Visited a firm that builds finished garden machines for a large tool maker. The tool maker sells them under several labels and renews the contract every year. They need a robotic lawn mower with its charging station, for private gardens up to 800 m² with a boundary wire round the lawn. Volume is 20,000 sets a year.

The labels differ in colour, so the visible colour must change without touching the sealed inside. Assembly must need only ordinary tools, and bought parts should be catalogue types.

What they ask for:
- Mower no larger than 620 x 410 x 270 mm and no heavier than 9.5 kg. Its carrying grip must take 160 N.
- Station with the mower parked on it within 700 x 470 mm of lawn.
- Cut at least 160 mm wide. Height adjustable by hand from 25 mm or lower to 50 mm or higher, in at least four settings. If that control turns, it must survive 4 N m against its ends.
- Climbs a 30% slope on grass.
- 20 V class, 90 W rated, 3 hours of mowing per charge, ready again within 2.5 hours. It finds the station and charges unattended.
- Mower IP45, station IPX4. Both stay outdoors all season in sun, rain and clippings.
- Safety to EN 50636-2-107. It must notice obstacles from any side and being lifted, have a stop control on top, and bring the blades to rest within 2 s. Fingers must be kept from the blades.
- Owners change blades and battery themselves, with a screwdriver and a hex key.

Given interfaces: their sealed adapter, 20.5 V and 3 A, with a round screw plug, and their boundary wire, a loop with two ends.

Our side: a general plastics and metal products maker with moulding, presswork, machining, sheet metal, die casting and final assembly. We have regular suppliers for rubber, castings, springs, fasteners, extrusions, motors, batteries, electronics, coating and print.

---

**1. What the slope and the three hours ask for**

I plan for 8.2 kg. On 30% the weight pulls back with 80 x 0.287 = 23 N, and grass adds about 8 N. With 205 mm wheels that is 31 x 0.1025 / 2 = 1.6 N m a wheel. Each 42 mm planetary gearmotor (15 W, 120:1) gives 2.5 N m rated and 5 peak, at 29 rpm or 0.31 m/s.

The two drives and a 60 W cutter motor make the 90 W. Ten cells, five in series and two in parallel, hold 18 V x 5 Ah = 90 Wh. Three hours therefore allow an average of 30 W.

Worm gearmotors would save width. At about 50% efficiency against 75%, they would waste some 6 W more on a climb, a fifth of that average. The planetary motors lie in line across the chassis instead, with 38 mm between their ends for the leads.

**2. Wheels round the cutting circle**

Two rear wheels drive and steer, and two casters carry the nose. A single middle caster, sweeping 50 mm, would have to stand 97 + 50 = 147 mm ahead of the cutter to clear its guard. The pair stands 127 mm ahead, 166 mm apart, and clears the guard by about 5 mm.

The drive wheels are large for ground clearance. The battery cover is 46 mm above the ground. With 150 mm wheels it would be 19 mm, lower than the shortest grass.

**3. Drive torque into a plastic wheel**

The shaft's flat is 5.3 mm wide and the hub 16 mm long. At 5 N m the edge pressure is 5000 x 3 / (16 x 2.65²) = 133 MPa, far too much for polypropylene. A sintered stainless hub takes it and passes it on through a 20 mm hexagon at about 6 MPa.

Two 6900 bearings sit in each motor mount. On level ground, 27 N on a wheel puts 27 x 30.5 / 6 = 137 N on the outer one. Across a 30% slope, some 8 N sideways at the ground adds 8 x 102.5 / 6 = 137 N. The static rating is near 1.3 kN.

**4. Light blades behind a comb**

A rigid steel bar of 180 x 40 x 2 mm would hold about 14 J at 2,800 rpm. Three swinging blades of 2.6 g hold about 0.6 J each and fold back at a stone. They cut 179 mm. The motor drives the disc directly: 60 W at 2,800 rpm is 0.2 N m, its rated torque.

A shield ends in a comb that reaches 6 mm below the blades. Its gaps are 8.5 to 9.4 mm, narrower than a 12 mm test finger.

**5. Moving the cutter 40 mm through a sealed floor**

The motor hangs in a cup that slides on two rods, and a rubber bellows closes the opening. A dial on top turns a lift screw of 20 mm lead through gears of 45, 20 and 18 teeth. One 72° step turns the screw half a turn, which is 10 mm.

A dial directly on the screw would need no gears, but it would reach 91 mm off centre, outside the opening in the shell. The gears let it sit in the middle.

The screw is too steep to hold itself. The 12 N cutter turns the dial back with at most 12 x 20 / 2π x 2.5 = 95 N mm. A ball plunger of at least 8 N at 23 mm radius holds 184 N mm.

**6. Feeling knocks and lifts**

Switches in a front bumper would miss side knocks. The whole outer body floats on four rubber posts instead, and two Hall sensors read a magnet under it. The body is in two pieces: a coloured ASA shell screwed to a grey skirt. A new label changes the shell, the dial with its film, and the wheel trims. The lid stays screwed down, but the dial's stem seals a 22 mm hole in it, so changing the dial opens the inside there.

Each caster stem can drop 8 mm. A spring pushes it down when the nose is lifted, and a magnet on its top leaves a Hall sensor. The grip is at the tail, where a lift leaves the casters on the ground. That lift has to be read from the gyro and the wheel currents.

The stop button has 5 mm of travel and works two Hall switches. One clears a latch that brakes all motors without the controller.

**7. One rim to seal, one hatch to open**

The mower's boards and looms lie in one tub under one lid. A silicone bead, 4 mm high and squeezed to 3, runs round the rim under 19 screws. A membrane vent lets the air out when the cutter rises.

The battery goes in from below, behind a gasketed cover with six screws, so the owner never opens the main seal. Looms run along the tub. The cutter's lead lies in a bow for its 40 mm, and the display's loom has spare length so that the lid can be lifted and unplugged.

**8. Docking**

Two rails on the station plate spread from 50 to 132 mm between centres. They catch the casters up to 44 mm off line and leave 3.5 mm each side. The sprung contacts in the nose are 30 mm wide, so both pins still meet them. Chocks stop the casters 2.5 mm past the parked position, before the contacts are bent too far. The charger gives 2.8 A.

**Making, at 20,000 a year**

- Tub, cutter cup, height frame, handle and station plate: moulded PP-GF30. Walls are mostly 3 mm. Outer walls are drafted 1° or more, and bosses mostly 0.6°.
- Shell, dial, stop button, wheel trims and caps: moulded ASA, for sunlight. Lid and battery cover: ABS.
- Forks, motor mounts and blade disc: moulded PA6-GF30. Mount bores and fork seats are machined after moulding.
- Bellows, posts and boots: moulded EPDM. Treads: TPE moulded over the wheels.
- Blades: stamped 420 stainless, hardened and ground. Stems, axles, blade screws and charging pins: cold headed with rolled threads or grooves.
- Cutter hub and lift screw: turned. Gears: moulded in acetal, with a PA6 idler between them.
- Bought: motors, battery, bearings, shaft seals, O-rings, bushes, rods, ball plunger, screws.

**Assembly and service**

1. Tub: bushes and rods, motors on their mounts, casters, contacts, nose board.
2. Lift screw and nut, bellows and clamp ring, cutter motor in its cup, height frame, gears.
3. Main board and looms, seal, the lid with its controls, then the dial.
4. Handle, battery and cover; cutter hub, shield, disc and blades; wheels, then their trims with the caps already glued on.
5. Shell screwed to skirt, and both snapped onto the posts.
6. Station: panel wired on the bench, fitted into the tower, tower bolted to the plate.

Each blade comes off with one hex-socket screw from below.

**Check against the brief**

- Mower size: met, 551 x 366 x 237 mm over grip, skirt and stop button, of 620 x 410 x 270.
- Mass: met by estimate, 8.2 of 9.5 kg, which leaves 1.3 kg for the side combs; about 10 kg with the station.
- Parked footprint: met, 627 x 420 of 700 x 470 mm, without the supply lead.
- Grip, 160 N: met by calculation, with the mower hanging from it. The bar sees 160 x 112 / 4 / 500 = 9 MPa. The ribs behind its screw bosses see about 10 MPa, because the pull acts 23 mm below their middle. PP-GF30 breaks at about 70 MPa.
- Cut: met, 179 mm wide and 20 to 60 mm high in five settings. On flat lawn it is about 1 mm higher, because the tyres lose the plate's studs.
- Dial, 4 N m: met by calculation. The stop takes 4 / 0.023 = 174 N, which gives about 20 MPa in the dial's plunger tube and about 10 MPa in the lid's stop bar. ASA and ABS yield at about 40 MPa.
- 30% slope: torque met, 1.6 of 2.5 N m. Grip needs a friction of about 0.5; to be tested on wet grass.
- 800 m²: 0.31 x 0.179 x 3600 = 200 m² an hour before overlap; to be tested.
- 20 V class and 90 W: met, with five cells in series charged to 20 V, and 2 x 15 + 60 = 90 W.
- Three hours: to be tested. Charging stops at 20 V, short of a full pack, so the real allowance is below 30 W.
- Recharge: 5 / 2.8 = 1.8 hours; to be tested.
- IP45 and IPX4: to be tested. The longest gap between lid screws is 108 mm.
- Safety standard, 2 s stop, knock and lift sensing: to be tested. I estimate that a knock trips at 10 to 25 N.
- Finger guard: missed at the sides at the highest cut, as the first weak spot below shows; otherwise to be tested.
- Finding the station and charging unattended: to be tested. Two coils in the nose follow the boundary wire, which a channel under the plate keeps on the centre line.
- Outdoors all season: to be tested. The lid's console lies in the sun, and ABS weathers faster than ASA, so the lid has to change to ASA.
- Ordinary tools: met, with screwdrivers, hex keys, spanners, pliers, a hand press and a soldering iron. Welding the wheel caps to their trims would take a welding machine, so they are glued on. That costs curing time, and the bond has to be tested in sun and rain.
- Catalogue parts: to be confirmed for the 7.8 mm guide rods, the motors' shaft ends and the battery's case.
- Colour change: met for shell and trims, missed at the dial, which opens the seal. It needs a separate coloured cap over a dial that stays in place.
- Owner service: met, with six cross-recess screws for the battery and a 3 mm hex key for the blades.
- Given interfaces: met for the plug and the wire. The adapter's 3 A covers up to 2.8 A of charge. The loop takes only 0.1 A on average, but its short pulses of 1 A on top of the charge would make 3.8 A, so the station board rests the loop while the mower charges. That the signal is back before the mower drives off is to be tested.

Weak spots, all still open:
- At the highest cut the comb ends 54 mm above the ground. A hand under the skirt is then kept away only by 93 mm of distance at the side. The chassis therefore needs a further comb along each side, just inside the skirt; how low it must reach has to be settled with the standard's test probes. On the floating skirt itself, its drag in tall grass could set off the knock sensors.
- The caster spring pushes with 1.8 N. On a 35% climb, a little past the target, I estimate only about half of its 13 N left on a caster. On bumps, a false lift signal is possible there. A softer spring or a short delay in the signal has to be worked out before release.
- The stop button's springs lift with 17 N, and its seals may drag with up to 12 N. That leaves only 5 N, so it needs stiffer springs or O-rings with less squeeze.

The model below doesn't have the side combs, the ASA lid, the dial's coloured cap or the spring and seal changes yet, and I won't release it until these points are settled.

design.py (build123d, millimetres) builds the pieces and their assembly, and ends with product, the parts list, where each made piece names the folder of its shop programs. Its other words: bodies: what moves as one, the first standing still; joins: how the copies of a body hold; joints: a tree, each at 0 in the pose drawn; stops: copies that meet at the end of a range; couples: gears, screws, belts and cables; followers: pushed along until they touch; springs: their two ends; cables: drawn only; order: each copy with the way it comes from, and how far; show: about six seconds of the product at work; beside: lies by the product; slings: cloth or cord fast to two bodies; yearly: how many are made in a year; spec: the ratings, loads, sizes and flows of such a product; drives: what moves each axis; unit: two parts of one bought reducer or screw. Part 1 of 4:

FILE: design.py
"""Robotic lawn mower, docked on its charging station.

y = 0 lies at the rear axle, the nose points to -y, the mower's left side is +x. The large housings are built in
this frame; wheels, casters, cutter pieces, gears and boards are built round their own axes.
"""

import functools
import math
from itertools import accumulate

from build123d import *


WALL = 3
DRAFT = 1.5
PIN_DRAFT = 0.6
SHUT_OFF = 3.5  # the lean of faces on which a mould's halves close
CORNER_R, THIN_CORNER_R, ROOT_R = WALL / 2, 1.1, WALL / 4  # inside corners of full walls, of thinner ones, and at the roots of ribs

# Station plate
PLATE_HALF, PLATE_BACK, PLATE_END, PLATE_TOP = 210, -490, 130, 7
PLINTH_HALF, PLINTH_END, PLINTH_TOP, SEAT_Z = 165, -332, 40, 37
WIRE_SLOT_HALF, WIRE_SLOT_END, WIRE_LOBE_X, WIRE_LOBE_D = 16, -478, 8, 12
PEG_X, PEG_YS, PEG_POCKET = 186, (-464, -203, 68), (36, 46)
STUD_HIGH, STUD_PITCH, STUD_ROW = 1.5, 13, 14
CLIP_SLOTS = [(134, -248), (114, -110), (136, -110)]
PLATE_RIB_PITCH, WIRE_CHANNEL, DRAIN = 70, (7, 3.5), (80, -455)
GUIDE_RAIL, GUIDE_HIGH, OVERTRAVEL = [(25, -60), (66, -230), (66, PLINTH_END - 2)], 8, 2.5  # they lead the casters to their chocks

# Station tower
TOWER_HALF, TOWER_BACK, SHOULDER_Z, TOWER_EDGE, TOWER_WALL = 158, -486, 147, 6, 2.6
HOOD_HALF, HOOD_TIP, HOOD_TOP, HOOD_KNEE, HOOD_BEND = 65, -391, 210, 186, 38
TOWER_FRONT = [(-412, SEAT_Z), (-423, SHOULDER_Z), (-421, 162), (-414, 174), (-400, 186), (-380, 190)]
NICHE_HALF, NICHE_TOP, NICHE_Y = 41, 96, -466
LEAD_X, LEAD_Z, LATCH_Z, LATCH_PITCH = -56, 46, 59, 8
PLAQUE, PLAQUE_Y = (82, 35, 3), -433
CORD_Y, CORD_Z, CORD_SCREW, CORD_R, CORD_FOOT = -475, 84, 10, 3.2, 2.6  # the cord clamp
PANEL_Y, FOOT_END, FOOT_SCREW = -425, -385, (148, -405)
CAP_X, CAP_Y, CAP_D, CAP_HIGH, CAP_RIBS = 121, -451, 54, 20, 36
CAP_INSERT, CAP_INSERT_D = 16, 8.5  # the tie bolt ends within it
TERMINAL_Z, TERMINAL_SCREW = 62, 10
PIN_X, PIN_Z, PIN_D = 22, 103, 7
STATION_BOARD, STATION_HOLES, STATION_BOARD_Z, LAMP_AT = (110, 50), (100, 40), 101, (6, 92)
BOX_DEEP, BOX_SCREW, BOX_GROMMET, BOX_COVER_T = 29, (42, 35.5), (38, 17), 2.5  # the board's sealed box, from the board's middle

# Drive wheels
WHEEL_R, WHEEL_X, TYRE_WIDE, RIM_R, LUGS = 102.5, 136, 39, 91, 24
GROUND = PLATE_TOP + STUD_HIGH
AXLE_Z = GROUND + WHEEL_R
SPOKES, SPOKE_ANGLE, SPOKE_TIP = 5, 39, 79
WINDOW = [(28.5, 12.5, 2), (64, 16, 2), (61, 24.5, 2), (27, 32, 3), (23.5, 20, 3)]
WEB_Z, TRIM_Z, HOOK_R, TRIM_PEG_R = 19, 33, 52, 30
TRIM_GATE_X, CAP_GATE_X = RIM_R - 0.5, RIM_R - 3.8  # flats on the edges of trim and cap keep the gates' stubs off tyre and trim
SHAFT_D, SHAFT_END_D, SHAFT_FLAT = 10, 8, 3
HUB_START, HUB_STEP, HUB_END, HUB_AF, HUB_NOSE_D = 8, 21, 24, 20, 12

# Shell: half rings from the nose to the tail
SEAM_Z, TAB_HALF, TAB_DROP, ARCH_R, ARCH_Y = 155, 66, 5, 120.6, -3
SHELL_RIM = [(0, -411), (39, -407), (74, -397), (106, -380), (134, -352), (153, -313), (161, -270), (161, -225), (161, -179),
             (161, -126), (161, -62), (162, 6), (161, 68), (151, 113), (114, 129), (59, 131), (0, 131)]
SHELL_CREASE = [(0, -409, 161), (39, -405, 161), (73, -395, 161), (105, -378, 161), (132, -351, 161), (151, -312, 162), (157, -269, 165),
                (154, -224, 177), (148, -178, 193), (146, -125, 202), (146, -62, 210), (146, 4, 214), (145, 62, 207), (136, 103, 196),
                (104, 118, 195), (54, 120, 196), (0, 120, 197)]
BONNET_EDGE = [(0, -402), (37, -398), (67, -388), (84, -369), (90, -340), (92, -305), (94, -265), (95, -222), (96, -176), (97, -123),
               (98, -62), (97, 0), (94, 45), (84, 70), (62, 79), (32, 81), (0, 81)]
RECESS_RIM = [(0, -283), (22, -282), (41, -279), (55, -274), (64, -266), (70, -254), (75, -235), (79, -207), (82, -169), (85, -119),
              (86, -60), (85, -4), (80, 32), (68, 48), (50, 54), (26, 56), (0, 57)]
OPENING = [(0, -240), (15, -239.5), (28, -238), (38, -235), (45, -230), (50, -222), (54, -209), (58, -189), (61, -159), (64, -116),
           (65, -62), (63, -14), (58, 14), (49, 26), (36, 30), (19, 32), (0, 32)]
BONNET_TOP, BONNET_FALL, BONNET_LONG, BONNET_R = 240, 70, 402, 1050
OPENING_Z, OPENING_RISE, SHOULDER_CROWN = 220.5, 0.027, 0.05
FENDER = [(108, 176, 106, 112), (126, 170, 118, 122), (145, 159, 124, 128), (160, 138, 124, 127), (173, 123, 123, 123)]  # x, reach ahead, behind and upward
SHELL_SCREWS = [(48, -330, 183), (113, -180, 204), (36, 84, 212)]

# Skirt: half rings from the nose to the tail
SKIRT_Z, SKIRT_TAIL_Z, LEDGE_Z, SKIRT_WALL = 55, 126, 154.5, 2.8
SKIRT_FOOT = [(0, -414), (42, -410), (81, -399), (115, -380), (143, -350), (168, -312), (180, -270), (182, -225), (183, -179),
              (181, -126), (180, -62), (179, 6), (177, 72), (165, 122), (121, 136), (62, 137), (0, 137)]
SKIRT_BEAD = [3, 3, 3.5, 4, 4, 4.5, 5, 4.8, 2.2, 0.35, 0.7, 0.6, 0.6, 0.6, 0.6, 0.6, 0.6]  # how far the wall steps in over the foot
BEAD_Z = (65, 71)
SKIRT_CREASE = [(0, -409, 122), (41, -405, 122), (79, -393, 122), (110, -374, 122), (137, -345, 122), (160, -308, 124), (171, -268, 134),
                (173, -225, 138), (175, -179, 136), (176, -126, 143), (176, -62, 146), (175, 6, 144), (173, 70, 140), (161, 118, 138),
                (119, 132, 138), (61, 133, 138), (0, 133, 138)]
SKIRT_TOP = [(0, -406), (40, -402), (76, -390), (106, -372), (132, -344), (152, -307), (162, -267), (164, -225), (168, -179),
             (172, -126), (173, -62), (172, 6), (169, 69), (157, 115), (117, 130), (60, 131), (0, 131)]
LINER_X, LINER_Y, LINER_R, LINER_END, PLATFORM_Z = 130, -1.5, 112.5, 164, 166
FLOAT, YAW = 5, 0.75  # the shell's travel each way at a knock, and the angle that swings its nose as far
SIDE_STOP, END_STOP = 3.5, 5.5  # the skirt's hatch then meets the lid, while the tyres still have 2 of room
KNOCK_AT, KNOCK_OFFSET = (0, -290), 9  # the magnet; a sensor lies so far to each side and ahead of it
POSTS, POST_HIGH, POST_HEAD, POST_SCREW, POST_SPIGOT = [(82, -272), (80, 80)], 30, 6, 13, (5.8, 2.4)

# Chassis tub and lid
TUB = [(46, -358, 15), (108, -322, 22), (108, 94, 20)]
RIM_Z, FLOOR_Z, SUMP_Z, SUMP_Y = 150, 92, 60, -66
LID_SCREWS = [(0, -365), (52, -365), (100, -337), (118, -288), (118, -235), (118, -140), (118, -52), (118, 56), (85, 104), (22, 104)]
PAD_X, PAD_SCREW_R, GEARBOX_D, GEARBOX_SCREW_R = 120, 31, 42, 17.5
SEAL_DEEP, SEAL_SQUEEZE, LID_LIP = 3, 1, 9
BAY_HALF, BAY_YS, BAY_TOP, BAY_SCREWS = 74, (29, 77), 133, [(84, 32), (84, 74), (0, 19.5), (0, 86.5)]
BATTERY, BATTERY_X, BATTERY_SOCKET = (112, 42, 70), -15, (62.5, 9, 40)
POCKET_TOP, BAY_GROMMET = 118, (60, 41)  # the end of the bay in which a finger reaches the battery's plug
FOAM_T, FOAM_GAP, COVER_LIP, GROMMET_WALL = 3, 2, 10, 1.5  # both covers squeeze their gaskets by a third
HANDLE_SCREW, HANDLE_Z = (56, 104), 120
MAIN_BOARD, MAIN_Y, MAIN_Z, MAIN_SCREWS = (190, 130), -21, 150, [(86, -80), (36, 38)]
NOSE_BOARD, NOSE_Z, NOSE_SCREW = (186, 26), 132, 36
BOARD_T = 1.6

# Console
DIAL_DECK, KEY_DECK, DECK_STEP, BOARD_HUMP = 205, 211, -134, 180
HUMP_HALF, HUMP_YS = 104, (-108, 53)
CONSOLE_HALF, CONSOLE_YS = 89, (-247, 48)
DIAL_D, DIAL_HIGH, DIAL_RIBS, DIAL_STEP, LABEL_D = 68, 22, 40, 72, 48
DETENT_R, DETENT_SINK, STEM_D, HEX_AF = 23, 1.3, 22, 16
PLUNGER_D, PLUNGER_SEAT, PLUNGER_LONG, DETENT_BALL, PLUNGER_STROKE = 8, 7.9, 9, 6.5, 1.9  # a press-fit ball plunger, GN 614
KEYPAD, KEYPAD_Y, FILM, KEY_FILM, KEY_D = (104, 72, 8), -92, 0.5, 0.25, 16
KEY_XS, KEY_Y, DISPLAY_Y = (-33, -11, 11, 33), -76, -110
DISPLAY_BOARD, DISPLAY_BOARD_Y, DISPLAY_TOP, DISPLAY_SCREWS = (110, 140), -58, 200.8, [(49, -122), (49, -62), (49, 6)]
STOP_BASE, STOP_TOP, STOP_ZS = [(43, -46, 3), (41, 14, 6)], [(21, -45, 2), (29, 6, 5)], (216, 219, 245)
STOP_SLOT = 5
STOP_TRAVEL, STOP_POST, PEDESTAL_Z, GUIDE_ZS, STOP_SLEEVE = 5, (12, -19.5), 222, (183, 226), (8, 50)
GUIDE_D, GUIDE_BORE = 14.4, 8.2  # the guides reach down through the display board
STOP_MAGNET_Y, STOP_MAGNET_Z, STOP_MAGNET = -6, 210, (8, 4)
RAIN_PIN, VENT_AT = (7, 24), (0, 80)

# Cutter: its pieces count their heights from the blades' underside
CUTTER_Y, CUT_LOW, CUT_HIGH, CUT = -176, 20, 60, 40
BLADE_Z = GROUND + CUT
BLADE, BLADE_EYE, BLADE_PIVOT_R, BLADES, DISC_R = (35, 18, 0.6), 9.5, 64, 3, 75
HUB_SCREW_R, MOTOR_SCREW_R, SHIELD_SCREW_R = 14, 18, 28
CUP_R, CUP_FLOOR, CUP_TOP, YOKE, SLEEVE_END, SLEEVE_TOP, SHIELD_Z = 34, 31, 104, 3.5, 70.5, 123, 17
GUARD_R, GUARD_ZS, GUARD_TEETH, GUARD_GAP = 97, (-6, 2), 40, 8.5  # the comb round the blades
COLLAR_R, COLLAR_TOP, ROD_X, ROD_D, ROD_Z, ROD_LONG = 48, 118.5, 63, 7.8, 89, 110  # the rods' play in the 8 bushes lets the cutter sink by its weight
CLAMP_Z, CLAMP_T, CLAMP_SKIRT, CLAMP_SCREW_R, CLAMP_COUNT = 120.8, 2.5, 12, 57.5, 6

# Height drive
FRAME_HALF, FRAME_REACH, FRAME_Z, FRAME_TOP = 82, 63, 109, 179
FRAME_SCREWS, FRAME_PIN, FRAME_PIN_TOP = [(72, CUTTER_Y - 56), (72, CUTTER_Y + 56)], (87.5, CUTTER_Y), 134
MODULE, DIAL_TEETH, IDLER_TEETH, PINION_TEETH, GEAR_WIDE = 1.5, 45, 20, 18, 8
LIFT_AT, LIFT_D, LIFT_LEAD, LIFT_GROOVE, LIFT_ZS, NUT_HIGH = (-57, -141), 18, 20, (5, 3), (96, 108, 175.5, 187), 18
ROD_SLOT = 0.5  # each way, in the frame's socket for the rod that only keeps the cup from turning
COVER_Z, COVER_SCREWS = 188, [(-40, -208), (40, -208), (40, -144)]
THRUST_BORE, THRUST_D, THRUST_PLAY = 59, 63, 0.2

# Casters
CASTER_X, CASTER_Y, CASTER_R, CASTER_WIDE, TRAIL, DROP = 83, -303, 32, 26, 18, 8
CASTER_Z, FORK_ZS, BUSH_ZS, STEM_TOP = PLATE_TOP + CASTER_R, (72.5, 76, 79.5, 86), (87, 113), 124.5
BUSH_LONG, BUSH_SEAT, CASTER_BOSS_D, BOOT_Z = 24, 9.92, 16.6, 106

# Charging contacts
CONTACT_Z, CONTACT_T, CONTACT_WIDE, CONTACT_HOLE = 135, 0.3, 30, 4.3
CONTACT_FOOT, CONTACT_BLADE, CONTACT_ANGLE, CONTACT_BEND_R, CONTACT_HEEL, CONTACT_HEEL_R = 5, 34, 15, 2, 3.5, 1
CONTACT_SLEEVE_D = 6

# Pilot and clearance holes of the thread-forming screws
PILOT = {2.9: 2.3, 3.5: 2.8, 4.2: 3.35}
CLEAR = {2.9: 3.2, 3.5: 3.9, 4.2: 4.6}


# ---------------------------------------------------------------- features that many pieces share

def tan(degrees):
    return math.tan(math.radians(degrees))


def polar(r, degrees, about=(0, 0)):
    return about[0] + r * math.cos(math.radians(degrees)), about[1] + r * math.sin(math.radians(degrees))


def pairs(spots):
    """Each place and its mirror image across x = 0."""
    return [(side * x, *rest) for x, *rest in spots for side in ((1, -1) if x else (1,))]


def whole(half):
    """The corners of a symmetric outline, from those of its +x half, nose first."""
    return [*half, *[(-x, *rest) for x, *rest in reversed(half)]]


def oblong(x0, x1, y0, y1, r=0):
    return [(x1, y0, r), (x1, y1, r), (x0, y1, r), (x0, y0, r)]


def around(x, y, wide, long, r=0):
    return oblong(x - wide / 2, x + wide / 2, y - long / 2, y + long / 2, r)


def outline(corners, z=0, inset=0):
    """The outline through corners (x, y, radius), counter-clockwise, drawn in by inset."""
    spots, turns = [Vector(c[0], c[1], z) for c in corners], []
    for k, spot in enumerate(spots):
        come, go = (spot - spots[k - 1]).normalized(), (spots[(k + 1) % len(spots)] - spot).normalized()
        angle = math.atan2(come.cross(go).Z, come.dot(go))
        left = Vector(0, 0, 1).cross(come + go).normalized()
        corner = spot + left * (inset / math.cos(angle / 2))
        r = max(corners[k][2] - math.copysign(1, angle) * inset, 0.3) if corners[k][2] else 0
        reach, bulge = r * abs(math.tan(angle / 2)), math.copysign(r / math.cos(angle / 2) - r, angle)
        turns.append((corner - come * reach, corner + left * bulge, corner + go * reach, r))
    edges = []
    for turn, after in zip(turns, turns[1:] + turns[:1]):
        edges += [Edge.make_three_point_arc(*turn[:3])] if turn[3] else []
        edges.append(Edge.make_line(turn[2], after[0]))
    return Wire(edges)


def block(corners, z0, z1, inset=0, draft=DRAFT):
    """A drafted extrusion: it has the outline at z0 and narrows toward z1."""
    return Solid.make_loft([outline(corners, z0, inset), outline(corners, z1, inset + abs(z1 - z0) * tan(draft))], ruled=True)


def peg(d, z0, z1, at=(0, 0), draft=PIN_DRAFT):
    """A round boss or core pin: d across at z0, narrowing toward z1."""
    base, high = Plane((*at[:2], z0), x_dir=(1, 0, 0), z_dir=(0, 0, z1 - z0)), abs(z1 - z0)
    return Solid.make_cone(d / 2, d / 2 - high * tan(draft), high, base) if draft else Solid.make_cylinder(d / 2, high, base)


def hole(d, z0, z1, at=(0, 0)):
    return peg(d, z0, z1, at, 0)


def pilot(screw, mouth, end, at):
    """The cored hole of a thread-forming screw."""
    return peg(PILOT[screw], mouth, end, at)


def sealed_hole(face, far, at):
    """The hole of an M4 screw, with the pocket of a 4 x 1 O-ring in the face that lies on the motor."""
    return peg(4.4, far, face, at, -0.5) + peg(6.4, face, face + math.copysign(0.8, far - face), at, 2)


def grommet_hole(face, far, at):
    """The hole of a 6 x 4 grommet, in a wall that is thinned from its far side to the grommet's groove."""
    return hole(6, face, far, at) + peg(11, face + math.copysign(GROMMET_WALL, far - face), far, at, -5)


def rib(a, b, thick, z0, z1, draft=PIN_DRAFT):
    """A straight rib from a to b: thick at z0, thinner toward z1."""
    a, b = Vector(*a[:2]), Vector(*b[:2])
    across = Vector(0, 0, 1).cross(b - a).normalized() * (thick / 2)
    return block([(p.X, p.Y, 0) for p in (a - across, b - across, b + across, a + across)], z0, z1, draft=draft)


def turned(profile):
    """The solid that a profile of (radius, z) sweeps round the z axis."""
    return Solid.revolve(Face(Wire.make_polygon([(r, 0, z) for r, z in profile])), 360, Axis.Z)


def sharp_edges(shape, inside, low, high):
    """The edges at which two faces meet at over 25 degrees, in an inside corner or an outside one, with their middles between two heights."""
    sides, found = {}, ShapeList()
    for face in shape.faces():
        for edge in face.edges():
            sides.setdefault(edge, []).append(face)
    for edge, faces in sides.items():
        if len(faces) == 2 and low - 0.01 < (middle := edge @ 0.5).Z < high + 0.01:
            first, second = (face.normal_at(middle) for face in faces)
            if first.get_angle(second) > 25 and (first.cross(second).dot(edge % 0.5) < 0) == inside:
                found.append(edge)
    return found


def inside_corners(shape, low=-math.inf, high=math.inf):
    return sharp_edges(shape, True, low, high)


def outside_corners(shape, low=-math.inf, high=math.inf):
    return sharp_edges(shape, False, low, high)


def eased(solid, r, low=-math.inf, high=math.inf):
    """The solid with its outside corners between two heights rounded."""
    return solid.fillet(r, outside_corners(solid, low, high))


def hexagon(across_flats):
    return [(*polar(across_flats / math.sqrt(3), 60 * k), 0) for k in range(6)]


def spun(shape, count, start=0):
    return [Rot(0, 0, start + 360 * k / count) * shape for k in range(count)]


def facing(side, x=0, y=0, z=AXLE_Z):
    """A place whose z points outward on that side of the mower, and whose y points up."""
    return Plane((side * x, y, z), x_dir=(0, side, 0), z_dir=(side, 0, 0)).location


def ahead(y, x=0, z=0):
    """A place whose z points toward the nose, and whose y points up."""
    return Plane((x, y, z), x_dir=(1, 0, 0), z_dir=(0, -1, 0)).location


def under(x, y, z):
    """A place whose z points down."""
    return Pos(x, y, z) * Rot(180, 0, 0)


def ring(points, z=None):
    return [Vector(p[0], p[1], p[2] if z is None else z) for p in points]


def drawn_in(rings, wall):
    """The rings of a skin, moved in by its wall; the first and the last keep their heights."""
    moved = []
    for i, points in enumerate(rings):
        moved.append([])
        for k, p in enumerate(points):
            along = Vector(1 if k == 0 else -1, 0, 0) if p.X == 0 else points[k + 1] - points[k - 1]
            faces = [along.cross(rings[j + 1][k] - rings[j][k]).normalized() for j in (i - 1, i) if 0 <= j < len(rings) - 1]
            out = (faces[0] + faces[-1] if len(faces) == 2 else Vector(faces[0].X, faces[0].Y, 0)).normalized()
            moved[-1].append(p - out * (wall / out.dot(faces[0])))
    return moved


def skin(rings, crowned=()):
    """A symmetric solid lofted through half rings, with a crease at each ring but those listed as crowned."""
    creases, faces, ends = [i for i in range(len(rings)) if i not in crowned], [], []
    for side in (1, -1):
        curves = [Edge.make_spline([Vector(side * p.X, p.Y, p.Z) for p in points], [(side * points[1].X, 0, 0), (-side * points[-2].X, 0, 0)],
                                   parameters=list(range(len(points))), scale=False) for points in rings]
        for i, j in zip(creases, creases[1:]):
            faces += Shell.make_loft([Wire([curve]) for curve in curves[i:j + 1]], ruled=j == i + 1).faces()
        ends.append((curves[0], curves[-1]))
    return Solid(Shell(faces + [Face(Wire(halves)) for halves in zip(*ends)])).fix()


# ---------------------------------------------------------------- shell and skirt

def on_bonnet(x, y):
    """The bonnet is crowned across, falls toward the nose and rolls off toward the tail."""
    fall = BONNET_FALL * (max(x * x / 450 - y, 0) / BONNET_LONG) ** 3 + 6 * (max(y, 0) / BONNET_EDGE[-1][1]) ** 3
    return Vector(x, y, BONNET_TOP - fall - x * x / (2 * BONNET_R))


def crowned(outer, inner, bulge):
    """The ring midway between two creases, raised by a share of their distance."""
    return [(a + b) / 2 + (b - a).cross(Vector(0, 0, 1)).cross(b - a).normalized() * (bulge * (b - a).length) for a, b in zip(outer, inner)]


def opening(inset=0, rise=0):
    """The half ring of the console's opening."""
    points = drawn_in([ring(OPENING, 0), ring(OPENING, 1)], inset)[0]
    return [Vector(p.X, p.Y, OPENING_Z + OPENING_RISE * p.Y + rise) for p in points]


def fender(side, wall):
    sections = []
    for k, (x, *reaches) in enumerate(FENDER):
        before, after = FENDER[max(k - 1, 0)], FENDER[min(k + 1, len(FENDER) - 1)]
        front, rear, top = (size - wall * math.hypot(1, (after[i] - before[i]) / (after[0] - before[0])) for i, size in enumerate(reaches, 1))
        x += wall * (k == 0) + wall / 6 * (k == len(FENDER) - 1)
        turns = [math.pi * i / 8 for i in range(9)]
        arch = [(side * x, ARCH_Y + (rear - front) / 2 * math.cos(a) ** 2 - (front + rear) / 2 * math.cos(a), AXLE_Z + top * math.sin(a)) for a in turns]
        sections.append(Wire([Edge.make_spline(arch, [(0, 0, top), (0, 0, -top)], parameters=turns, scale=False), Edge.make_line(arch[-1], arch[0])]))
    return Solid.make_loft(sections)


def shell_body(wall):
    """The shell's outside as one solid; with a wall, the room inside it, which rises through the opening."""
    crease, edge, rim = ring(SHELL_CREASE), [on_bonnet(*p) for p in BONNET_EDGE], [on_bonnet(*p) for p in RECESS_RIM]
    middle = [on_bonnet((a.X + b.X) / 2, (a.Y + b.Y) / 2) for a, b in zip(edge, rim)]
    rings = [ring(SHELL_RIM, SEAM_Z - TAB_DROP - 2 - wall), crease, crowned(crease, edge, SHOULDER_CROWN), edge, middle, rim, opening(-1)]
    if wall:
        rings = [*drawn_in(rings, wall)[:-1], opening(-0.3, -1.1 * wall), opening(0.3, wall)]
    with BuildPart() as body:
        add(skin(rings, crowned=[2, 4]))
        add(fender(1, wall))
        add(fender(-1, wall))
        if wall:  # under the rim of the recess
            fillet(outside_corners(body.part, OPENING_Z + WALL).filter_by(lambda edge: abs((edge @ 0.5).X) < FENDER[0][0]), CORNER_R)
        else:  # the valleys between the shoulders and the wheel arches
            fillet(inside_corners(body.part), CORNER_R)
    return body.part


def below_shell():
    """What lies under the shell's rim: the seam, the tab at the nose and the wheel arches."""
    with BuildPart() as below:
        add(block(around(0, -140, 500, 700), 60, SEAM_Z, draft=0))
        tab = [(TAB_HALF, SEAM_Z - TAB_DROP, 8), (TAB_HALF + 12, SEAM_Z + 2, 0)]
        add(ahead(-380) * block(whole(tab), 0, 120, draft=0), mode=Mode.SUBTRACT)
        add([facing(side, y=ARCH_Y) * hole(2 * ARCH_R, 165, 250) for side in (1, -1)])
    return below.part


def make_shell():
    with BuildPart() as room:
        add(shell_body(WALL))
        add([peg(7.4, z, z + 40, (x, y), -1) for x, y, z in pairs(SHELL_SCREWS)], mode=Mode.SUBTRACT)  # screw bosses
    with BuildPart() as shell:
        add(shell_body(0))
        add(room.part, mode=Mode.SUBTRACT)
        add(below_shell(), mode=Mode.SUBTRACT)
        add([pilot(3.5, z, z + 12, (x, y)) for x, y, z in pairs(SHELL_SCREWS)], mode=Mode.SUBTRACT)
    return shell.part


def skirt_body(wall):
    foot = [ring(SKIRT_FOOT, SKIRT_Z - bool(wall)), ring(SKIRT_FOOT, BEAD_Z[0])]
    rings = [foot[0], drawn_in(foot, 0.4)[1], [drawn_in(foot, step + 0.4)[1][k] + Vector(0, 0, BEAD_Z[1] - BEAD_Z[0]) for k, step in enumerate(SKIRT_BEAD)],
             ring(SKIRT_CREASE), ring(SKIRT_TOP, LEDGE_Z)]
    if wall:
        rings = drawn_in(rings, wall)
        rings[-1] = [b + (a - b) * (wall / (b.Z - a.Z)) for a, b in zip(*rings[-2:])]
    return skin(rings)


KNOCK_SENSORS = pairs([(KNOCK_OFFSET, KNOCK_AT[1] - KNOCK_OFFSET)])
PLATFORM = whole([(49, -383, 20), (131, -336, 30), (131, 119, 26)])


def wheel_well(side):
    return facing(side, y=LINER_Y) * Rot(0, 0, -90) * peg(2 * LINER_R, LINER_X, 240, draft=-5)


def charge_window():
    return ahead(-392) * block(around(0, PIN_Z, 2 * PIN_X + PIN_D + CONTACT_WIDE + 1, 24, 6), 0, 90, draft=-1)


def below_tail():
    return block(oblong(-260, 260, 0, 200), 0, SKIRT_TAIL_Z, draft=0)


def make_skirt():
    wall, deck = SKIRT_WALL, PLATFORM_Z - SKIRT_WALL
    cup_top = RIM_Z + WALL + POST_HIGH
    with BuildPart() as liners:  # wheel housings
        add([facing(side, y=LINER_Y) * Rot(0, 0, -90) * peg(2 * (LINER_R + wall - 0.5), LINER_X - wall - 1, LINER_END, draft=-5) for side in (1, -1)])
        add(block(around(0, 0, 400, 300), -50, LEDGE_Z - 1, draft=0), mode=Mode.SUBTRACT)
        add(block(around(0, 0, 2 * (LINER_X - wall), 300), LEDGE_Z - 2, 240, draft=-1), mode=Mode.SUBTRACT)
    with BuildPart() as skirt:
        add(skirt_body(0))
        add(block(PLATFORM, LEDGE_Z - 1, PLATFORM_Z, draft=3))
        add([peg(40, deck + 1, cup_top + wall, at, 4) for at in pairs(POSTS)])
        add([peg(16, deck + 1, z, (x, y), 2) for x, y, z in pairs(SHELL_SCREWS)])
        add(skirt_body(wall), mode=Mode.SUBTRACT)
        add(block(PLATFORM, LEDGE_Z - wall - 1, deck, wall - 0.15, 3), mode=Mode.SUBTRACT)
        add(liners.part)
        add([peg(40 - 2 * wall, deck - 1, cup_top, at, 4) for at in pairs(POSTS)], mode=Mode.SUBTRACT)
        add([peg(11.6, deck - 1, z - 2.5, (x, y), 2) for x, y, z in pairs(SHELL_SCREWS)], mode=Mode.SUBTRACT)
        add(peg(7.4, deck + 1, deck + 11, KNOCK_AT))  # boss of the knock magnet
        half, front, back = HUMP_HALF + SIDE_STOP, HUMP_YS[0] - END_STOP, HUMP_YS[1] + END_STOP
        hatch = whole([(CONSOLE_HALF + 7, CONSOLE_YS[0] - 7, 52), (CONSOLE_HALF + 7, front, 3), (half, front, 7), (half, back, 13)])
        add([block(hatch, deck - 1, PLATFORM_Z + 1), pilot(3.5, deck, deck + 9, KNOCK_AT),
             *[hole(9, cup_top - 1, cup_top + 4, at) for at in pairs(POSTS)],
             *[hole(CLEAR[3.5], z - 4, z + 1, (x, y)) for x, y, z in pairs(SHELL_SCREWS)]], mode=Mode.SUBTRACT)
        add([wheel_well(1), wheel_well(-1), charge_window()], mode=Mode.SUBTRACT)
        add(below_tail(), mode=Mode.SUBTRACT)
    return skirt.part


# ---------------------------------------------------------------- drive wheels: z runs outward from the tyre's inner face

RIM_END, TREAD_MID = TYRE_WIDE - 1, WEB_Z + WALL / 2


def rim_outside():
    """The rim's outer face, with the ridge that keys the tread."""
    return [(RIM_R - 0.4, 0), (RIM_R, WEB_Z), (RIM_R + 1.5, WEB_Z), (RIM_R + 1.5, WEB_Z + WALL), (RIM_R, WEB_Z + WALL), (RIM_R - 0.4, RIM_END)]


def make_wheel():
    inside, web_top = RIM_R - WALL, WEB_Z + WALL
    with BuildPart() as wheel:
        add(turned([(0, WEB_Z), (inside - 0.4, WEB_Z), (inside, 0), *rim_outside(), (inside, RIM_END), (inside - 0.4, web_top), (13, web_top), (12.5, HUB_END), (0, HUB_END)]))
        add(block(hexagon(HUB_AF + 5.6), WEB_Z + 1, HUB_START, draft=PIN_DRAFT))
        add(spun(rib((HUB_AF / 2, 0), (inside + 0.5, 0), 2, WEB_Z + 1, HUB_START + 2), 2 * SPOKES, 18))
        add([block(hexagon(HUB_AF + 0.15), HUB_STEP, HUB_START, draft=-PIN_DRAFT), peg(HUB_NOSE_D + 0.3, HUB_END, HUB_STEP, draft=-PIN_DRAFT)], mode=Mode.SUBTRACT)
        add(spun(block(oblong(HOOK_R - 3, HOOK_R + 0.1, -3.7, 3.7), WEB_Z - 1, web_top + 1, draft=0), SPOKES), mode=Mode.SUBTRACT)
    return wheel.part


def hub_bore(z0=HUB_START, z1=HUB_END):
    """The shape of the gearbox's shaft end, with 0.1 of play."""
    return hole(SHAFT_END_D + 0.1, z0, z1) - block(oblong(SHAFT_FLAT + 0.05, SHAFT_END_D, -SHAFT_END_D, SHAFT_END_D), z0, z1, draft=0)


def make_wheel_hub():
    """Takes the torque from the shaft's flat into the wheel by a hexagon."""
    with BuildPart() as hub:
        add([block(hexagon(HUB_AF), HUB_START, HUB_STEP, draft=0), hole(HUB_NOSE_D, HUB_STEP, HUB_END)])
        add(hub_bore(), mode=Mode.SUBTRACT)
    return hub.part


def make_tyre():
    base, side = RIM_R + 4.5, RIM_R + 0.2
    with BuildPart() as tyre:
        add(turned([*rim_outside(), (side, RIM_END), (side + 0.1, TYRE_WIDE), (base - 1.5, TYRE_WIDE), (base - 0.4, TYRE_WIDE - 1.5),
                    (base, TREAD_MID + 1.5), (base + 3, TREAD_MID + 1), (base + 3.1, TREAD_MID), (base + 3, TREAD_MID - 1), (base, TREAD_MID - 1.5),
                    (base - 0.4, 1.5), (base - 1.5, 0)]))
        lug = [(base - 2, -4.5, 0), (WHEEL_R - 0.01, -1.6, 0.8), (WHEEL_R - 0.01, 1.6, 0.8), (base - 2, 4.5, 0)]
        add(spun(block(lug, TREAD_MID, TYRE_WIDE - 0.3, draft=1), LUGS, -90 - SPOKE_ANGLE))
        add(spun(block(lug, TREAD_MID, 0.3, draft=1), LUGS, -90 - SPOKE_ANGLE + 180 / LUGS))
    return tyre.part


def hook_window():
    """The room above a hook's barb, which is open through the trim and widens toward it on every side."""
    return block(oblong(HOOK_R, HOOK_R + 2, -3.5, 3.5), WEB_Z, TRIM_Z + 2, draft=-SHUT_OFF)


def make_wheel_trim():
    top = TRIM_Z + 2
    with BuildPart() as trim:
        add(turned([(11, TRIM_Z), (RIM_R - 7, TRIM_Z), (RIM_R - 6.5, RIM_END), (RIM_R, RIM_END), (RIM_R - 0.2, RIM_END + 4), (RIM_R - 2.8, RIM_END + 4),
                    (RIM_R - 3, RIM_END + 2), (RIM_R - 8.5, RIM_END + 2), (RIM_R - 9, top), (11, top)]))
        add(block(oblong(TRIM_GATE_X, RIM_R + 1, -15, 15), RIM_END, RIM_END + 4, draft=-3), mode=Mode.SUBTRACT)
        lean = (TRIM_Z - WEB_Z) * tan(SHUT_OFF)
        arm = Solid.make_loft([outline(oblong(HOOK_R - thick, HOOK_R + barb, -half, half), z) for thick, barb, half, z in
                               ((1.9 + lean, 0, 3.5, TRIM_Z), (1.5, 0, 3.3, WEB_Z))], ruled=True)
        barb = Solid.make_loft([outline(oblong(HOOK_R - thick, HOOK_R + barb, -half, half), z) for thick, barb, half, z in
                                ((1.5, 0.8, 3.3, WEB_Z), (1.4, -0.4, 3.2, WEB_Z - 3.5))], ruled=True)
        add(spun(arm, SPOKES) + spun(barb, SPOKES))  # snap hooks
        add(spun(hook_window(), SPOKES) + spun(hole(3.1, TRIM_Z, top, (TRIM_PEG_R, 0)), SPOKES), mode=Mode.SUBTRACT)
    return trim.part


def make_wheel_cap():
    floor, band, face = TRIM_Z + 2, RIM_END + 2, RIM_END + 5.5
    star = [corner for k in range(SPOKES) for corner in ((*polar(SPOKE_TIP + 2, 72 * k - 6.8), 0), (*polar(SPOKE_TIP + 2, 72 * k + 6.8), 0),
                                                         (*polar(21, 72 * k + 36), 3))]
    with BuildPart() as spokes:
        add([block(star, floor + 2, face, draft=30), hole(2 * SPOKE_TIP + 12, floor + 1, floor + 2.2)])
        fillet(inside_corners(spokes.part, floor + 2.2, floor + 2.2), THIN_CORNER_R)
        add(turned([(0, floor), (SPOKE_TIP - 4.5, floor), (SPOKE_TIP - 0.05, band - 0.5), (SPOKE_TIP - 0.1, face + 1), (0, face + 1)]), mode=Mode.INTERSECT)
    with BuildPart() as hollow:
        add(block(star, floor - 0.5, face - 2, 0.9, 30))
        add(peg(2 * (SPOKE_TIP - 4), floor - 1, face, draft=2), mode=Mode.INTERSECT)
        fillet(outside_corners(hollow.part, floor), THIN_CORNER_R)
    with BuildPart() as cap:
        add(turned([(0, floor), (SPOKE_TIP - 3, floor), (SPOKE_TIP + 1.5, band), (RIM_R - 3.3, band), (RIM_R - 3.5, band + 1.6), (RIM_R - 6, band + 2.5),
                    (SPOKE_TIP + 1, band + 2.5), (SPOKE_TIP - 1, band + 0.6), (SPOKE_TIP - 2.2, band + 0.4), (SPOKE_TIP - 4.5, floor + 2.2), (0, floor + 2.2)]))
        fillet(inside_corners(cap.part, high=band), THIN_CORNER_R)
        add(spokes.part)
        add([hollow.part, block(oblong(CAP_GATE_X, RIM_R, -15, 15), band, face, draft=-3)], mode=Mode.SUBTRACT)
        add(spun(block(WINDOW, floor, floor + 3, draft=-30), SPOKES), mode=Mode.SUBTRACT)
        add(spun(peg(3, TRIM_Z, face - 1, (TRIM_PEG_R, 0), -0.5), SPOKES))  # locating pegs
    return cap.part


# ---------------------------------------------------------------- chassis

PAD_SCREWS = [polar(PAD_SCREW_R, 45 + 90 * k) for k in range(4)]
GEARBOX_SCREWS = [polar(GEARBOX_SCREW_R, 90 * k) for k in range(4)]
BAY = oblong(-BAY_HALF, BAY_HALF, *BAY_YS, 5)
GASKET_HOLE, BATTERY_PAD = (2 * BAY_HALF, BAY_YS[1] - BAY_YS[0], 5), (70, 16, 4)  # width, length, corner radius
GASKET = (GASKET_HOLE[0] + 10, GASKET_HOLE[1] + 10, 10)
BAY_Y, BATTERY_Z = sum(BAY_YS) / 2, BAY_TOP - WALL - BATTERY[2]
CLAMP_SCREWS = [polar(CLAMP_SCREW_R, 13 + 360 / CLAMP_COUNT * k) for k in range(CLAMP_COUNT)]
SPIGOT_D, FLANGE, BEARING_D, BEARING_WIDE, SEAL_WIDE, PILOT_HIGH = 45.8, 3.5, 22, 6, 7, 2
MOUNT_SEAT = PILOT_HIGH + 2 * BEARING_WIDE + SEAL_WIDE
RING_SEAT_R, RING_SEAT, RING_LEAD, RING_LEAD_ANGLE = SPIGOT_D / 2 + 1.6, 2.7, 2, 18  # the seat of a mount's 2 mm O-ring, behind its lead-in to ISO 3601-2


def tub_body(wall):
    step = [(-400, 0, 0), (SUMP_Y + wall + (FLOOR_Z + wall) * tan(2), 0, 0), (SUMP_Y + wall, FLOOR_Z + wall, 6 + wall), (-400, FLOOR_Z + wall, 0)]
    with BuildPart() as body:
        add(block(whole(TUB), RIM_Z, SUMP_Z + wall, wall))
        add(facing(1, -150, z=0) * block(step, 0, 300, draft=0), mode=Mode.SUBTRACT)
        fillet(outside_corners(body.part, high=RIM_Z - 1), CORNER_R + WALL - wall)
    return body.part


def on_nose(x):
    """A place on the outside of the tub's drafted nose, with z pointing out of the wall."""
    return ahead(TUB[0][1] + (RIM_Z - CONTACT_Z) * tan(DRAFT), x, CONTACT_Z) * Rot(DRAFT, 0, 0)


def contact_holes():
    """The holes of the contacts' sleeves, each with the pocket of a 6 x 1.5 O-ring."""
    r = CONTACT_SLEEVE_D / 2
    profile = [(0, -4), (r + 0.15, -4), (r + 0.15, -1.15), (r + 1.9, -1.15), (r + 1.9, 50), (0, 50)]
    return [ahead(TUB[0][1] + (RIM_Z - CONTACT_Z) * tan(DRAFT), x, CONTACT_Z) * turned(profile) for x in (PIN_X, -PIN_X)]


def bay(wall):
    """The battery's room with the lower pocket for its plug; with a wall, their outside."""
    end = BATTERY_X + BATTERY[0] / 2 + 1 + wall
    with BuildPart() as room:
        add(block(BAY, SUMP_Z, BAY_TOP - WALL + wall, -wall))
        add(block(oblong(end, 2 * BAY_HALF, 0, 2 * BAY_Y), POCKET_TOP + wall, RIM_Z, draft=-DRAFT), mode=Mode.SUBTRACT)
        fillet(inside_corners(room.part), CORNER_R + WALL - wall)
        fillet(outside_corners(room.part, SUMP_Z + 1), CORNER_R + wall)
    return room.part


def ring_seat():
    """The bore for a motor mount's spigot; z = 0 is its mouth."""
    r, deep = SPIGOT_D / 2, RING_LEAD + RING_SEAT
    with BuildPart() as bore:
        add(turned([(0, -20), (r + 0.1, -20), (r + 0.3, -deep), (RING_SEAT_R, -deep), (RING_SEAT_R, -RING_LEAD), (RING_SEAT_R + RING_LEAD * tan(RING_LEAD_ANGLE), 0),
                    (RING_SEAT_R + 2, 0), (RING_SEAT_R + 2, 1), (0, 1)]))
        fillet(inside_corners(bore.part, 0, 0), 0.3)
        fillet(bore.edges().filter_by_position(Axis.Z, -RING_LEAD - 0.01, 0.01 - RING_LEAD), 1)
    return bore.part


def bush_seat():
    low, high = BUSH_ZS
    return turned([(0, low), (BUSH_SEAT / 2, low), (BUSH_SEAT / 2, low + BUSH_LONG), (4.4, low + BUSH_LONG), (4.4, high), (0, high)])


def make_tub():
    floor, cutter, casters, rods = FLOOR_Z + WALL, (0, CUTTER_Y), pairs([(CASTER_X, CASTER_Y)]), pairs([(ROD_X, CUTTER_Y)])
    towers = [*pairs([(*MAIN_SCREWS[0], MAIN_Z), (NOSE_SCREW, CASTER_Y, NOSE_Z)]), (0, MAIN_SCREWS[0][1], MAIN_Z)]  # the last one backs the main board's plugs
    clamps, bay_bosses = [(x, CUTTER_Y + y) for x, y in CLAMP_SCREWS], [peg(8.4, SUMP_Z, SUMP_Z + 15, at) for at in pairs(BAY_SCREWS)]
    with BuildPart() as room:
        add(tub_body(WALL))
        add(Solid.make_loft([outline(whole(TUB), RIM_Z - 1.5, WALL + 0.5), outline(whole(TUB), RIM_Z, WALL - 0.6)], ruled=True))  # clears the root of the lid's lip
        add([bay(WALL), peg(2 * (COLLAR_R + WALL), COLLAR_TOP, FLOOR_Z, cutter, -PIN_DRAFT)], mode=Mode.SUBTRACT)
        fillet(outside_corners(room.part, high=floor), CORNER_R)
        add([*[rib((-110, y), (110, y), 2, FLOOR_Z, floor + 8) for y in (-262, -96)],
             *[rib((x, SUMP_Y), (x, BAY_YS[0]), 2, SUMP_Z, SUMP_Z + 14) for x in (-50, 0, 50)],
             *[peg(7.4, BAY_TOP - 1, MAIN_Z, at) for at in pairs(MAIN_SCREWS[1:])], *bay_bosses,
             *[Pos(x, y) * turned([(0, FLOOR_Z), (7.5, FLOOR_Z), (6.6, z - 12), (3.7, z - 11.5), (3.55, z), (0, z)]) for x, y, z in towers],
             *[peg(8.4, FLOOR_Z, FRAME_Z, at) for at in pairs(FRAME_SCREWS)], peg(13.5, FLOOR_Z, LIFT_ZS[1], LIFT_AT),
             *[peg(CASTER_BOSS_D, BUSH_ZS[1], FLOOR_Z, at, -PIN_DRAFT) for at in casters],
             *[Pos(*at) * turned([(0, FLOOR_Z), (2.9, FLOOR_Z), (2.5, FRAME_PIN_TOP - 4), (0.8, FRAME_PIN_TOP), (0, FRAME_PIN_TOP)]) for at in pairs([FRAME_PIN])]],
            mode=Mode.SUBTRACT)
        fillet(outside_corners(room.part, high=floor + 8), ROOT_R)
        add([*[peg(7.6, FLOOR_Z, CLAMP_Z, at) for at in clamps], *[peg(13.5, FLOOR_Z, floor + 2, at) for at in rods],
             *[rib((x, y), (x, y + 28 * way), 2, FLOOR_Z, floor + 10) for x, y in casters for way in (1, -1)]], mode=Mode.SUBTRACT)
    with BuildPart() as tub:
        add(tub_body(0))
        add(Solid.make_loft([outline(whole(TUB), RIM_Z, -6.5), outline(whole(TUB), RIM_Z - 5.4, -6.3), outline(whole(TUB), RIM_Z - 6, 1)], ruled=True))
        add([facing(side, PAD_X) * peg(55, -16, 0, draft=1) for side in (1, -1)])  # seats of the motor mounts
        fillet(inside_corners(tub.part), CORNER_R)
        add([*bay_bosses, *[peg(9.4, RIM_Z, RIM_Z - 15, at, 1) for at in pairs(LID_SCREWS)],
             *[peg(10, RIM_Z, HANDLE_Z, at) for at in pairs([HANDLE_SCREW])],
             *[rib((x, TUB[-1][1] - 2), (x, y - 3), 2.2, RIM_Z - 1, HANDLE_Z + 1) for x, y in pairs([HANDLE_SCREW])],
             *[rib((x + dx, TUB[0][1] + 2), (x + dx, TUB[0][1] - 2), 1.8, RIM_Z - 1, CONTACT_Z - 8)
               for x in (PIN_X, -PIN_X) for dx in (CONTACT_WIDE / 2 + 1, -CONTACT_WIDE / 2 - 1)],
             *[peg(15.5, floor, BUSH_ZS[0], at) for at in casters], *[peg(13.5, floor, ROD_Z - WALL, at) for at in rods],
             *[facing(side, PAD_X) * peg(8.6, -16, 0, at) for side in (1, -1) for at in PAD_SCREWS]])
        add(room.part, mode=Mode.SUBTRACT)
        groove = block(whole(TUB), RIM_Z, RIM_Z - SEAL_DEEP, -4, 2) - block(whole(TUB), RIM_Z, RIM_Z - SEAL_DEEP, 0.6, -2)
        bore = [ring_seat(), *[pilot(4.2, 0, -13.5, at) for at in PAD_SCREWS]]
        add([groove, bay(0), grommet_hole(POCKET_TOP, POCKET_TOP + WALL, BAY_GROMMET),
             peg(2 * COLLAR_R, COLLAR_TOP, FLOOR_Z, cutter, -PIN_DRAFT), *contact_holes(),
             *[facing(side, PAD_X) * shape for side in (1, -1) for shape in bore],
             *[peg(10, FLOOR_Z, z - 14.5, (x, y), 1.2) for x, y, z in towers],
             *[pilot(3.5, z, z - 11, (x, y)) for x, y, z in towers], *[pilot(3.5, CLAMP_Z, floor, at) for at in clamps],
             *[pilot(3.5, MAIN_Z, BAY_TOP - 0.5, at) for at in pairs(MAIN_SCREWS[1:])],
             *[pilot(4.2, RIM_Z, RIM_Z - 15, at) for at in pairs(LID_SCREWS)],
             *[pilot(4.2, HANDLE_Z, HANDLE_Z + 15, at) + peg(5, RIM_Z, HANDLE_Z + 15, at) for at in pairs([HANDLE_SCREW])],
             *[pilot(4.2, SUMP_Z, SUMP_Z + 12.5, at) for at in pairs(BAY_SCREWS)],
             *[pilot(4.2, FRAME_Z, floor, at) for at in pairs(FRAME_SCREWS)],
             *[Pos(*at) * bush_seat() for at in casters], *[hole(ROD_D - 0.08, ROD_Z, floor + 2, at) for at in rods],
             peg(8.4, LIFT_ZS[1], floor, LIFT_AT), peg(9.4, LIFT_ZS[1], LIFT_ZS[1] - 0.8, LIFT_AT, 35)], mode=Mode.SUBTRACT)
    return tub.part


def make_lid_seal():
    """A bead that tapers to 1 wide, so that the lid squeezes it by a quarter with under 1 N a mm."""
    floor, middle = RIM_Z - SEAL_DEEP, -1.7
    halves = [(floor, 1.6), (floor + 1, 1.55), (RIM_Z + SEAL_SQUEEZE, 0.5)]
    with BuildPart() as seal:
        add(Solid.make_loft([outline(whole(TUB), z, middle - half) for z, half in halves], ruled=True))
        add(Solid.make_loft([outline(whole(TUB), z, middle + half) for z, half in halves], ruled=True), mode=Mode.SUBTRACT)
    return seal.part


def make_motor_mount(bore=BEARING_D, draft=0):
    """z = 0 is the gearbox's face; z points to the wheel. The bore takes two 6900 bearings and the shaft seal."""
    spigot, shoulder = SPIGOT_D / 2, RING_SEAT_R - 0.15  # the shoulder pushes the O-ring past the tub's lead-in
    with BuildPart() as mount:
        add(block(around(0, 0, 57, 57, 7), 0, FLANGE))
        add(turned([(GEARBOX_D / 2 + 0.1, 0), (GEARBOX_D / 2 + 0.25, -8), (spigot - 0.5, -8), (spigot - 0.05, -6.5), (spigot, -RING_LEAD),
                    (shoulder - 0.05, -RING_LEAD), (shoulder, 0)]))
        add([peg(27.5, 0, MOUNT_SEAT + 2), *spun(rib((12, 0), (25, 0), 2.2, 1, 11), 4, 45)])
        add([peg(bore, 0, MOUNT_SEAT, draft=draft), peg(BEARING_D + 0.8, 0, 1.5, draft=30), hole(16, MOUNT_SEAT, MOUNT_SEAT + 2),
             *[peg(CLEAR[4.2], 0, FLANGE, at, -1) for at in PAD_SCREWS], *[sealed_hole(0, FLANGE, at) for at in GEARBOX_SCREWS]], mode=Mode.SUBTRACT)
    return mount.part


def lipped(plate, mouth, way):
    """A cover with the lip that locates it in its mouth and keeps it from bowing between its screws."""
    with BuildPart() as cover:
        add([plate, block(mouth, 0, way * COVER_LIP, 0.4) - block(mouth, 0, way * COVER_LIP, 2.6, -PIN_DRAFT)])
        fillet(inside_corners(cover.part), ROOT_R)
    return cover.part


def make_battery_cover():
    """z = 0 is its inner face."""
    screws = pairs(BAY_SCREWS)
    with BuildPart() as cover:
        add(lipped(block(around(0, BAY_Y, 2 * BAY_SCREWS[0][0] + 14, GASKET[1] + 2, 7), 0, -WALL), BAY, 1))
        add([*[peg(12, 0, -WALL, at, DRAFT) for at in screws if not at[0]], *[peg(8, 0, FOAM_GAP, at, 3) for at in screws]])
        add([peg(CLEAR[4.2], -WALL, FOAM_GAP, at, -1) for at in screws], mode=Mode.SUBTRACT)
    return cover.part


def foam_frame(outside, inside):
    with BuildPart() as gasket:
        with BuildSketch():
            RectangleRounded(*outside)
            RectangleRounded(*inside, mode=Mode.SUBTRACT)
        extrude(amount=FOAM_T)
    return gasket.part

def make_battery_gasket():
    return foam_frame(GASKET, GASKET_HOLE)


def make_battery_pad():
    with BuildPart() as pad:
        with BuildSketch():
            RectangleRounded(*BATTERY_PAD)
        extrude(amount=FOAM_T)
    return pad.part


def make_handle():
    x, y = HANDLE_SCREW
    plan = whole([(x - 7.5, y + 17, 8), (x - 7.5, y - 7.5, 6), (x + 7.5, y - 7.5, 6), (x + 7.5, y + 33, 18)])
    with BuildPart() as room:
        add(block(plan, HANDLE_Z - 16, HANDLE_Z - WALL, 2.5))
        add([rib((at, y + 18.5), (at, y + 31.5), 1.8, HANDLE_Z - 1, HANDLE_Z - 17, 0.5) for at in (-36, -12, 12, 36)], mode=Mode.SUBTRACT)
        fillet(outside_corners(room.part, HANDLE_Z - 15), THIN_CORNER_R)
    with BuildPart() as handle:
        add(block(plan, HANDLE_Z - 16, HANDLE_Z))
        chamfer(handle.faces().sort_by(Axis.Z)[-1].edges(), 1)
        add(room.part, mode=Mode.SUBTRACT)
        add([hole(CLEAR[4.2], HANDLE_Z - WALL, HANDLE_Z, at) + peg(8.2, HANDLE_Z - WALL, HANDLE_Z - WALL - 1, at, -10) for at in pairs([HANDLE_SCREW])],
            mode=Mode.SUBTRACT)  # each screw's head has a flat seat
    return handle.part


def make_shell_post():
    """A rubber column that shears when the shell is knocked; its head snaps through the skirt."""
    neck = POST_HIGH + SKIRT_WALL
    with BuildPart() as post:
        with BuildSketch():
            RectangleRounded(2 * POST_SCREW + 12, 18, 5)
            with GridLocations(2 * POST_SCREW, 0, 2, 1):
                Circle(POST_SPIGOT[0] / 2, mode=Mode.SUBTRACT)
        extrude(amount=WALL)
        add(turned([(0, WALL), (8, WALL), (6, 8), (6, POST_HIGH - 7), (9, POST_HIGH - 3), (9, POST_HIGH), (4.5, POST_HIGH), (4.5, neck), (5.6, neck),
                    (5.6, neck + 1), (3, neck + POST_HEAD), (0, neck + POST_HEAD)]))
    return post.part


def make_charge_contact():
    """z = 0 lies on the tub's nose; the blade hangs toward -y. The pin bends it 3 with 3 N, and 3 more before the casters meet their chocks and its heel the tub."""
    with BuildPart() as contact:
        with BuildSketch(Plane.YZ):
            with BuildLine():
                foot = Line((CONTACT_FOOT, 0), (-CONTACT_FOOT, 0))
                bend = JernArc(foot @ 1, (-1, 0), CONTACT_BEND_R + CONTACT_T, -CONTACT_ANGLE)
                blade = PolarLine(bend @ 1, CONTACT_BLADE, direction=bend % 1)
                knee = JernArc(blade @ 1, blade % 1, CONTACT_HEEL_R, 90)
                PolarLine(knee @ 1, CONTACT_HEEL, direction=knee % 1)
                offset(amount=CONTACT_T, side=Side.RIGHT)
            make_face()
        extrude(amount=CONTACT_WIDE / 2, both=True)
        Cylinder(CONTACT_HOLE / 2, 4 * CONTACT_T, mode=Mode.SUBTRACT)
    return contact.part


# ---------------------------------------------------------------- casters

STEM_ROD, STEM_HOLE, FORK_IN, FORK_OUT, AXLE_D = 7.8, 7.75, CASTER_WIDE / 2 + 0.6, CASTER_WIDE / 2 + 4.6, 6
CLIP_Z, GATE_FLAT = BUSH_ZS[1] + DROP, 0.3


def fork_bores():
    return [facing(side, FORK_IN - 0.5, TRAIL, CASTER_Z) * peg(AXLE_D + 0.1, 0, 50, draft=-PIN_DRAFT) for side in (1, -1)]


def make_caster_fork(bore=STEM_HOLE, draft=0):
    """The swivel is the z axis; the wheel trails toward +y."""
    low, crown, seat, top = FORK_ZS
    leg = [(TRAIL - 5, CASTER_Z - 8, 6), (TRAIL + 8, CASTER_Z - 8, 7), (TRAIL + 9, crown, 0), (-12, crown, 0)]
    with BuildPart() as fork:
        add(block(oblong(-FORK_OUT - 0.4, FORK_OUT + 0.4, -13, TRAIL + 10), crown, CASTER_Z - 10, draft=0.55))
        add(block(around(0, 0, 2 * FORK_IN - 0.8, 100), crown, CASTER_Z - 11, draft=-0.55), mode=Mode.SUBTRACT)
        add(facing(1, -30, z=0) * block(leg, 0, 60, draft=0), mode=Mode.INTERSECT)
        add([block(oblong(-FORK_OUT - 0.4, FORK_OUT + 0.4, -12, TRAIL + 9), crown, seat, draft=10),
             peg(15, crown, top, draft=1), peg(15, crown, low, draft=1), rib((-FORK_IN - 1, 0), (FORK_IN + 1, 0), 2.4, crown + 1, low + 0.3)])
        add([peg(bore, low, top, draft=draft), *fork_bores()], mode=Mode.SUBTRACT)
    return fork.part


def make_caster_wheel():
    half, r = CASTER_WIDE / 2, CASTER_R
    with BuildPart() as wheel:
        with BuildSketch(Plane.XZ):
            with BuildLine():
                ThreePointArc((r - 1.5, -half + 1), (r, 0), (r - 1.5, half - 1))
                Polyline((r - 1.5, half - 1), (r - 3.3, half - 1), (r - 3.5, 1.5), (6.2, 1.5), (6, half), (3.23, half), (3.1, 0), (3.23, -half), (6, -half),
                         (6.2, -1.5), (r - 3.5, -1.5), (r - 3.3, -half + 1), (r - 1.5, -half + 1))
            make_face()
        revolve(axis=Axis.Z)
        split(bisect_by=Plane.YZ.offset(r - GATE_FLAT), keep=Keep.BOTTOM)  # the gate's scar lies below the tread
    return wheel.part


def make_caster_boot():
    """Stretched over the tub's boss, it closes the stem's way into the chassis; the nose board keeps it on."""
    bore, top = CASTER_BOSS_D - 0.6, STEM_TOP + 3.8
    with BuildPart() as boot:
        add(peg(bore + 3.6, BOOT_Z, top + 1.5))
        add(peg(bore, BOOT_Z, top), mode=Mode.SUBTRACT)
    return boot.part


def pin_profile(d, head, start, end, groove=None):
    """A headed pin from the face under its head to its end; a groove is its diameter, start and width."""
    (head_d, high), r = head, d / 2
    notch = [(r, groove[1]), (groove[0] / 2, groove[1]), (groove[0] / 2, sum(groove[1:])), (r, sum(groove[1:]))] if groove else []
    return [(0, start - high), (head_d / 2 - 0.4, start - high), (head_d / 2, start - high + 0.4), (head_d / 2, start), (r, start), *notch,
            (r, end - 0.5), (r - 0.5, end), (0, end)]


AXLE_GRIP = 2 * FORK_OUT + 0.6
STEM, STEM_GROOVE = (STEM_ROD, (12, 2.4), FORK_ZS[0], STEM_TOP), (7, CLIP_Z, 0.95)  # for DIN 6799 clips
AXLE, AXLE_GROOVE = (AXLE_D, (10, 2), 0, AXLE_GRIP + 3), (5, AXLE_GRIP, 0.75)


def make_caster_stem():
    with BuildPart() as stem:
        add(turned(pin_profile(*STEM, STEM_GROOVE)))
    return stem.part


def make_caster_axle():
    with BuildPart() as axle:
        add(turned(pin_profile(*AXLE, AXLE_GROOVE)))
    return axle.part


# ---------------------------------------------------------------- lid and console

DIAL_Z, GEAR_Z, GEAR_FLOOR = DIAL_DECK + 1, FRAME_TOP + 0.3, FRAME_TOP + 7
POINTER = [(0, -20.5), (7, -12), (-7, -12)]
DIAL_RANGE, DETENT_TUBE, STOP_PEG, STOP_PEG_TOP, LID_FLANGE = 2 * DIAL_STEP, 11.6, 4, DIAL_DECK + 5, 7
DETENT_Z = DIAL_DECK + DETENT_BALL / 2 - DETENT_SINK
PLUNGER_Z = DETENT_Z - DETENT_BALL / 2 + PLUNGER_STROKE
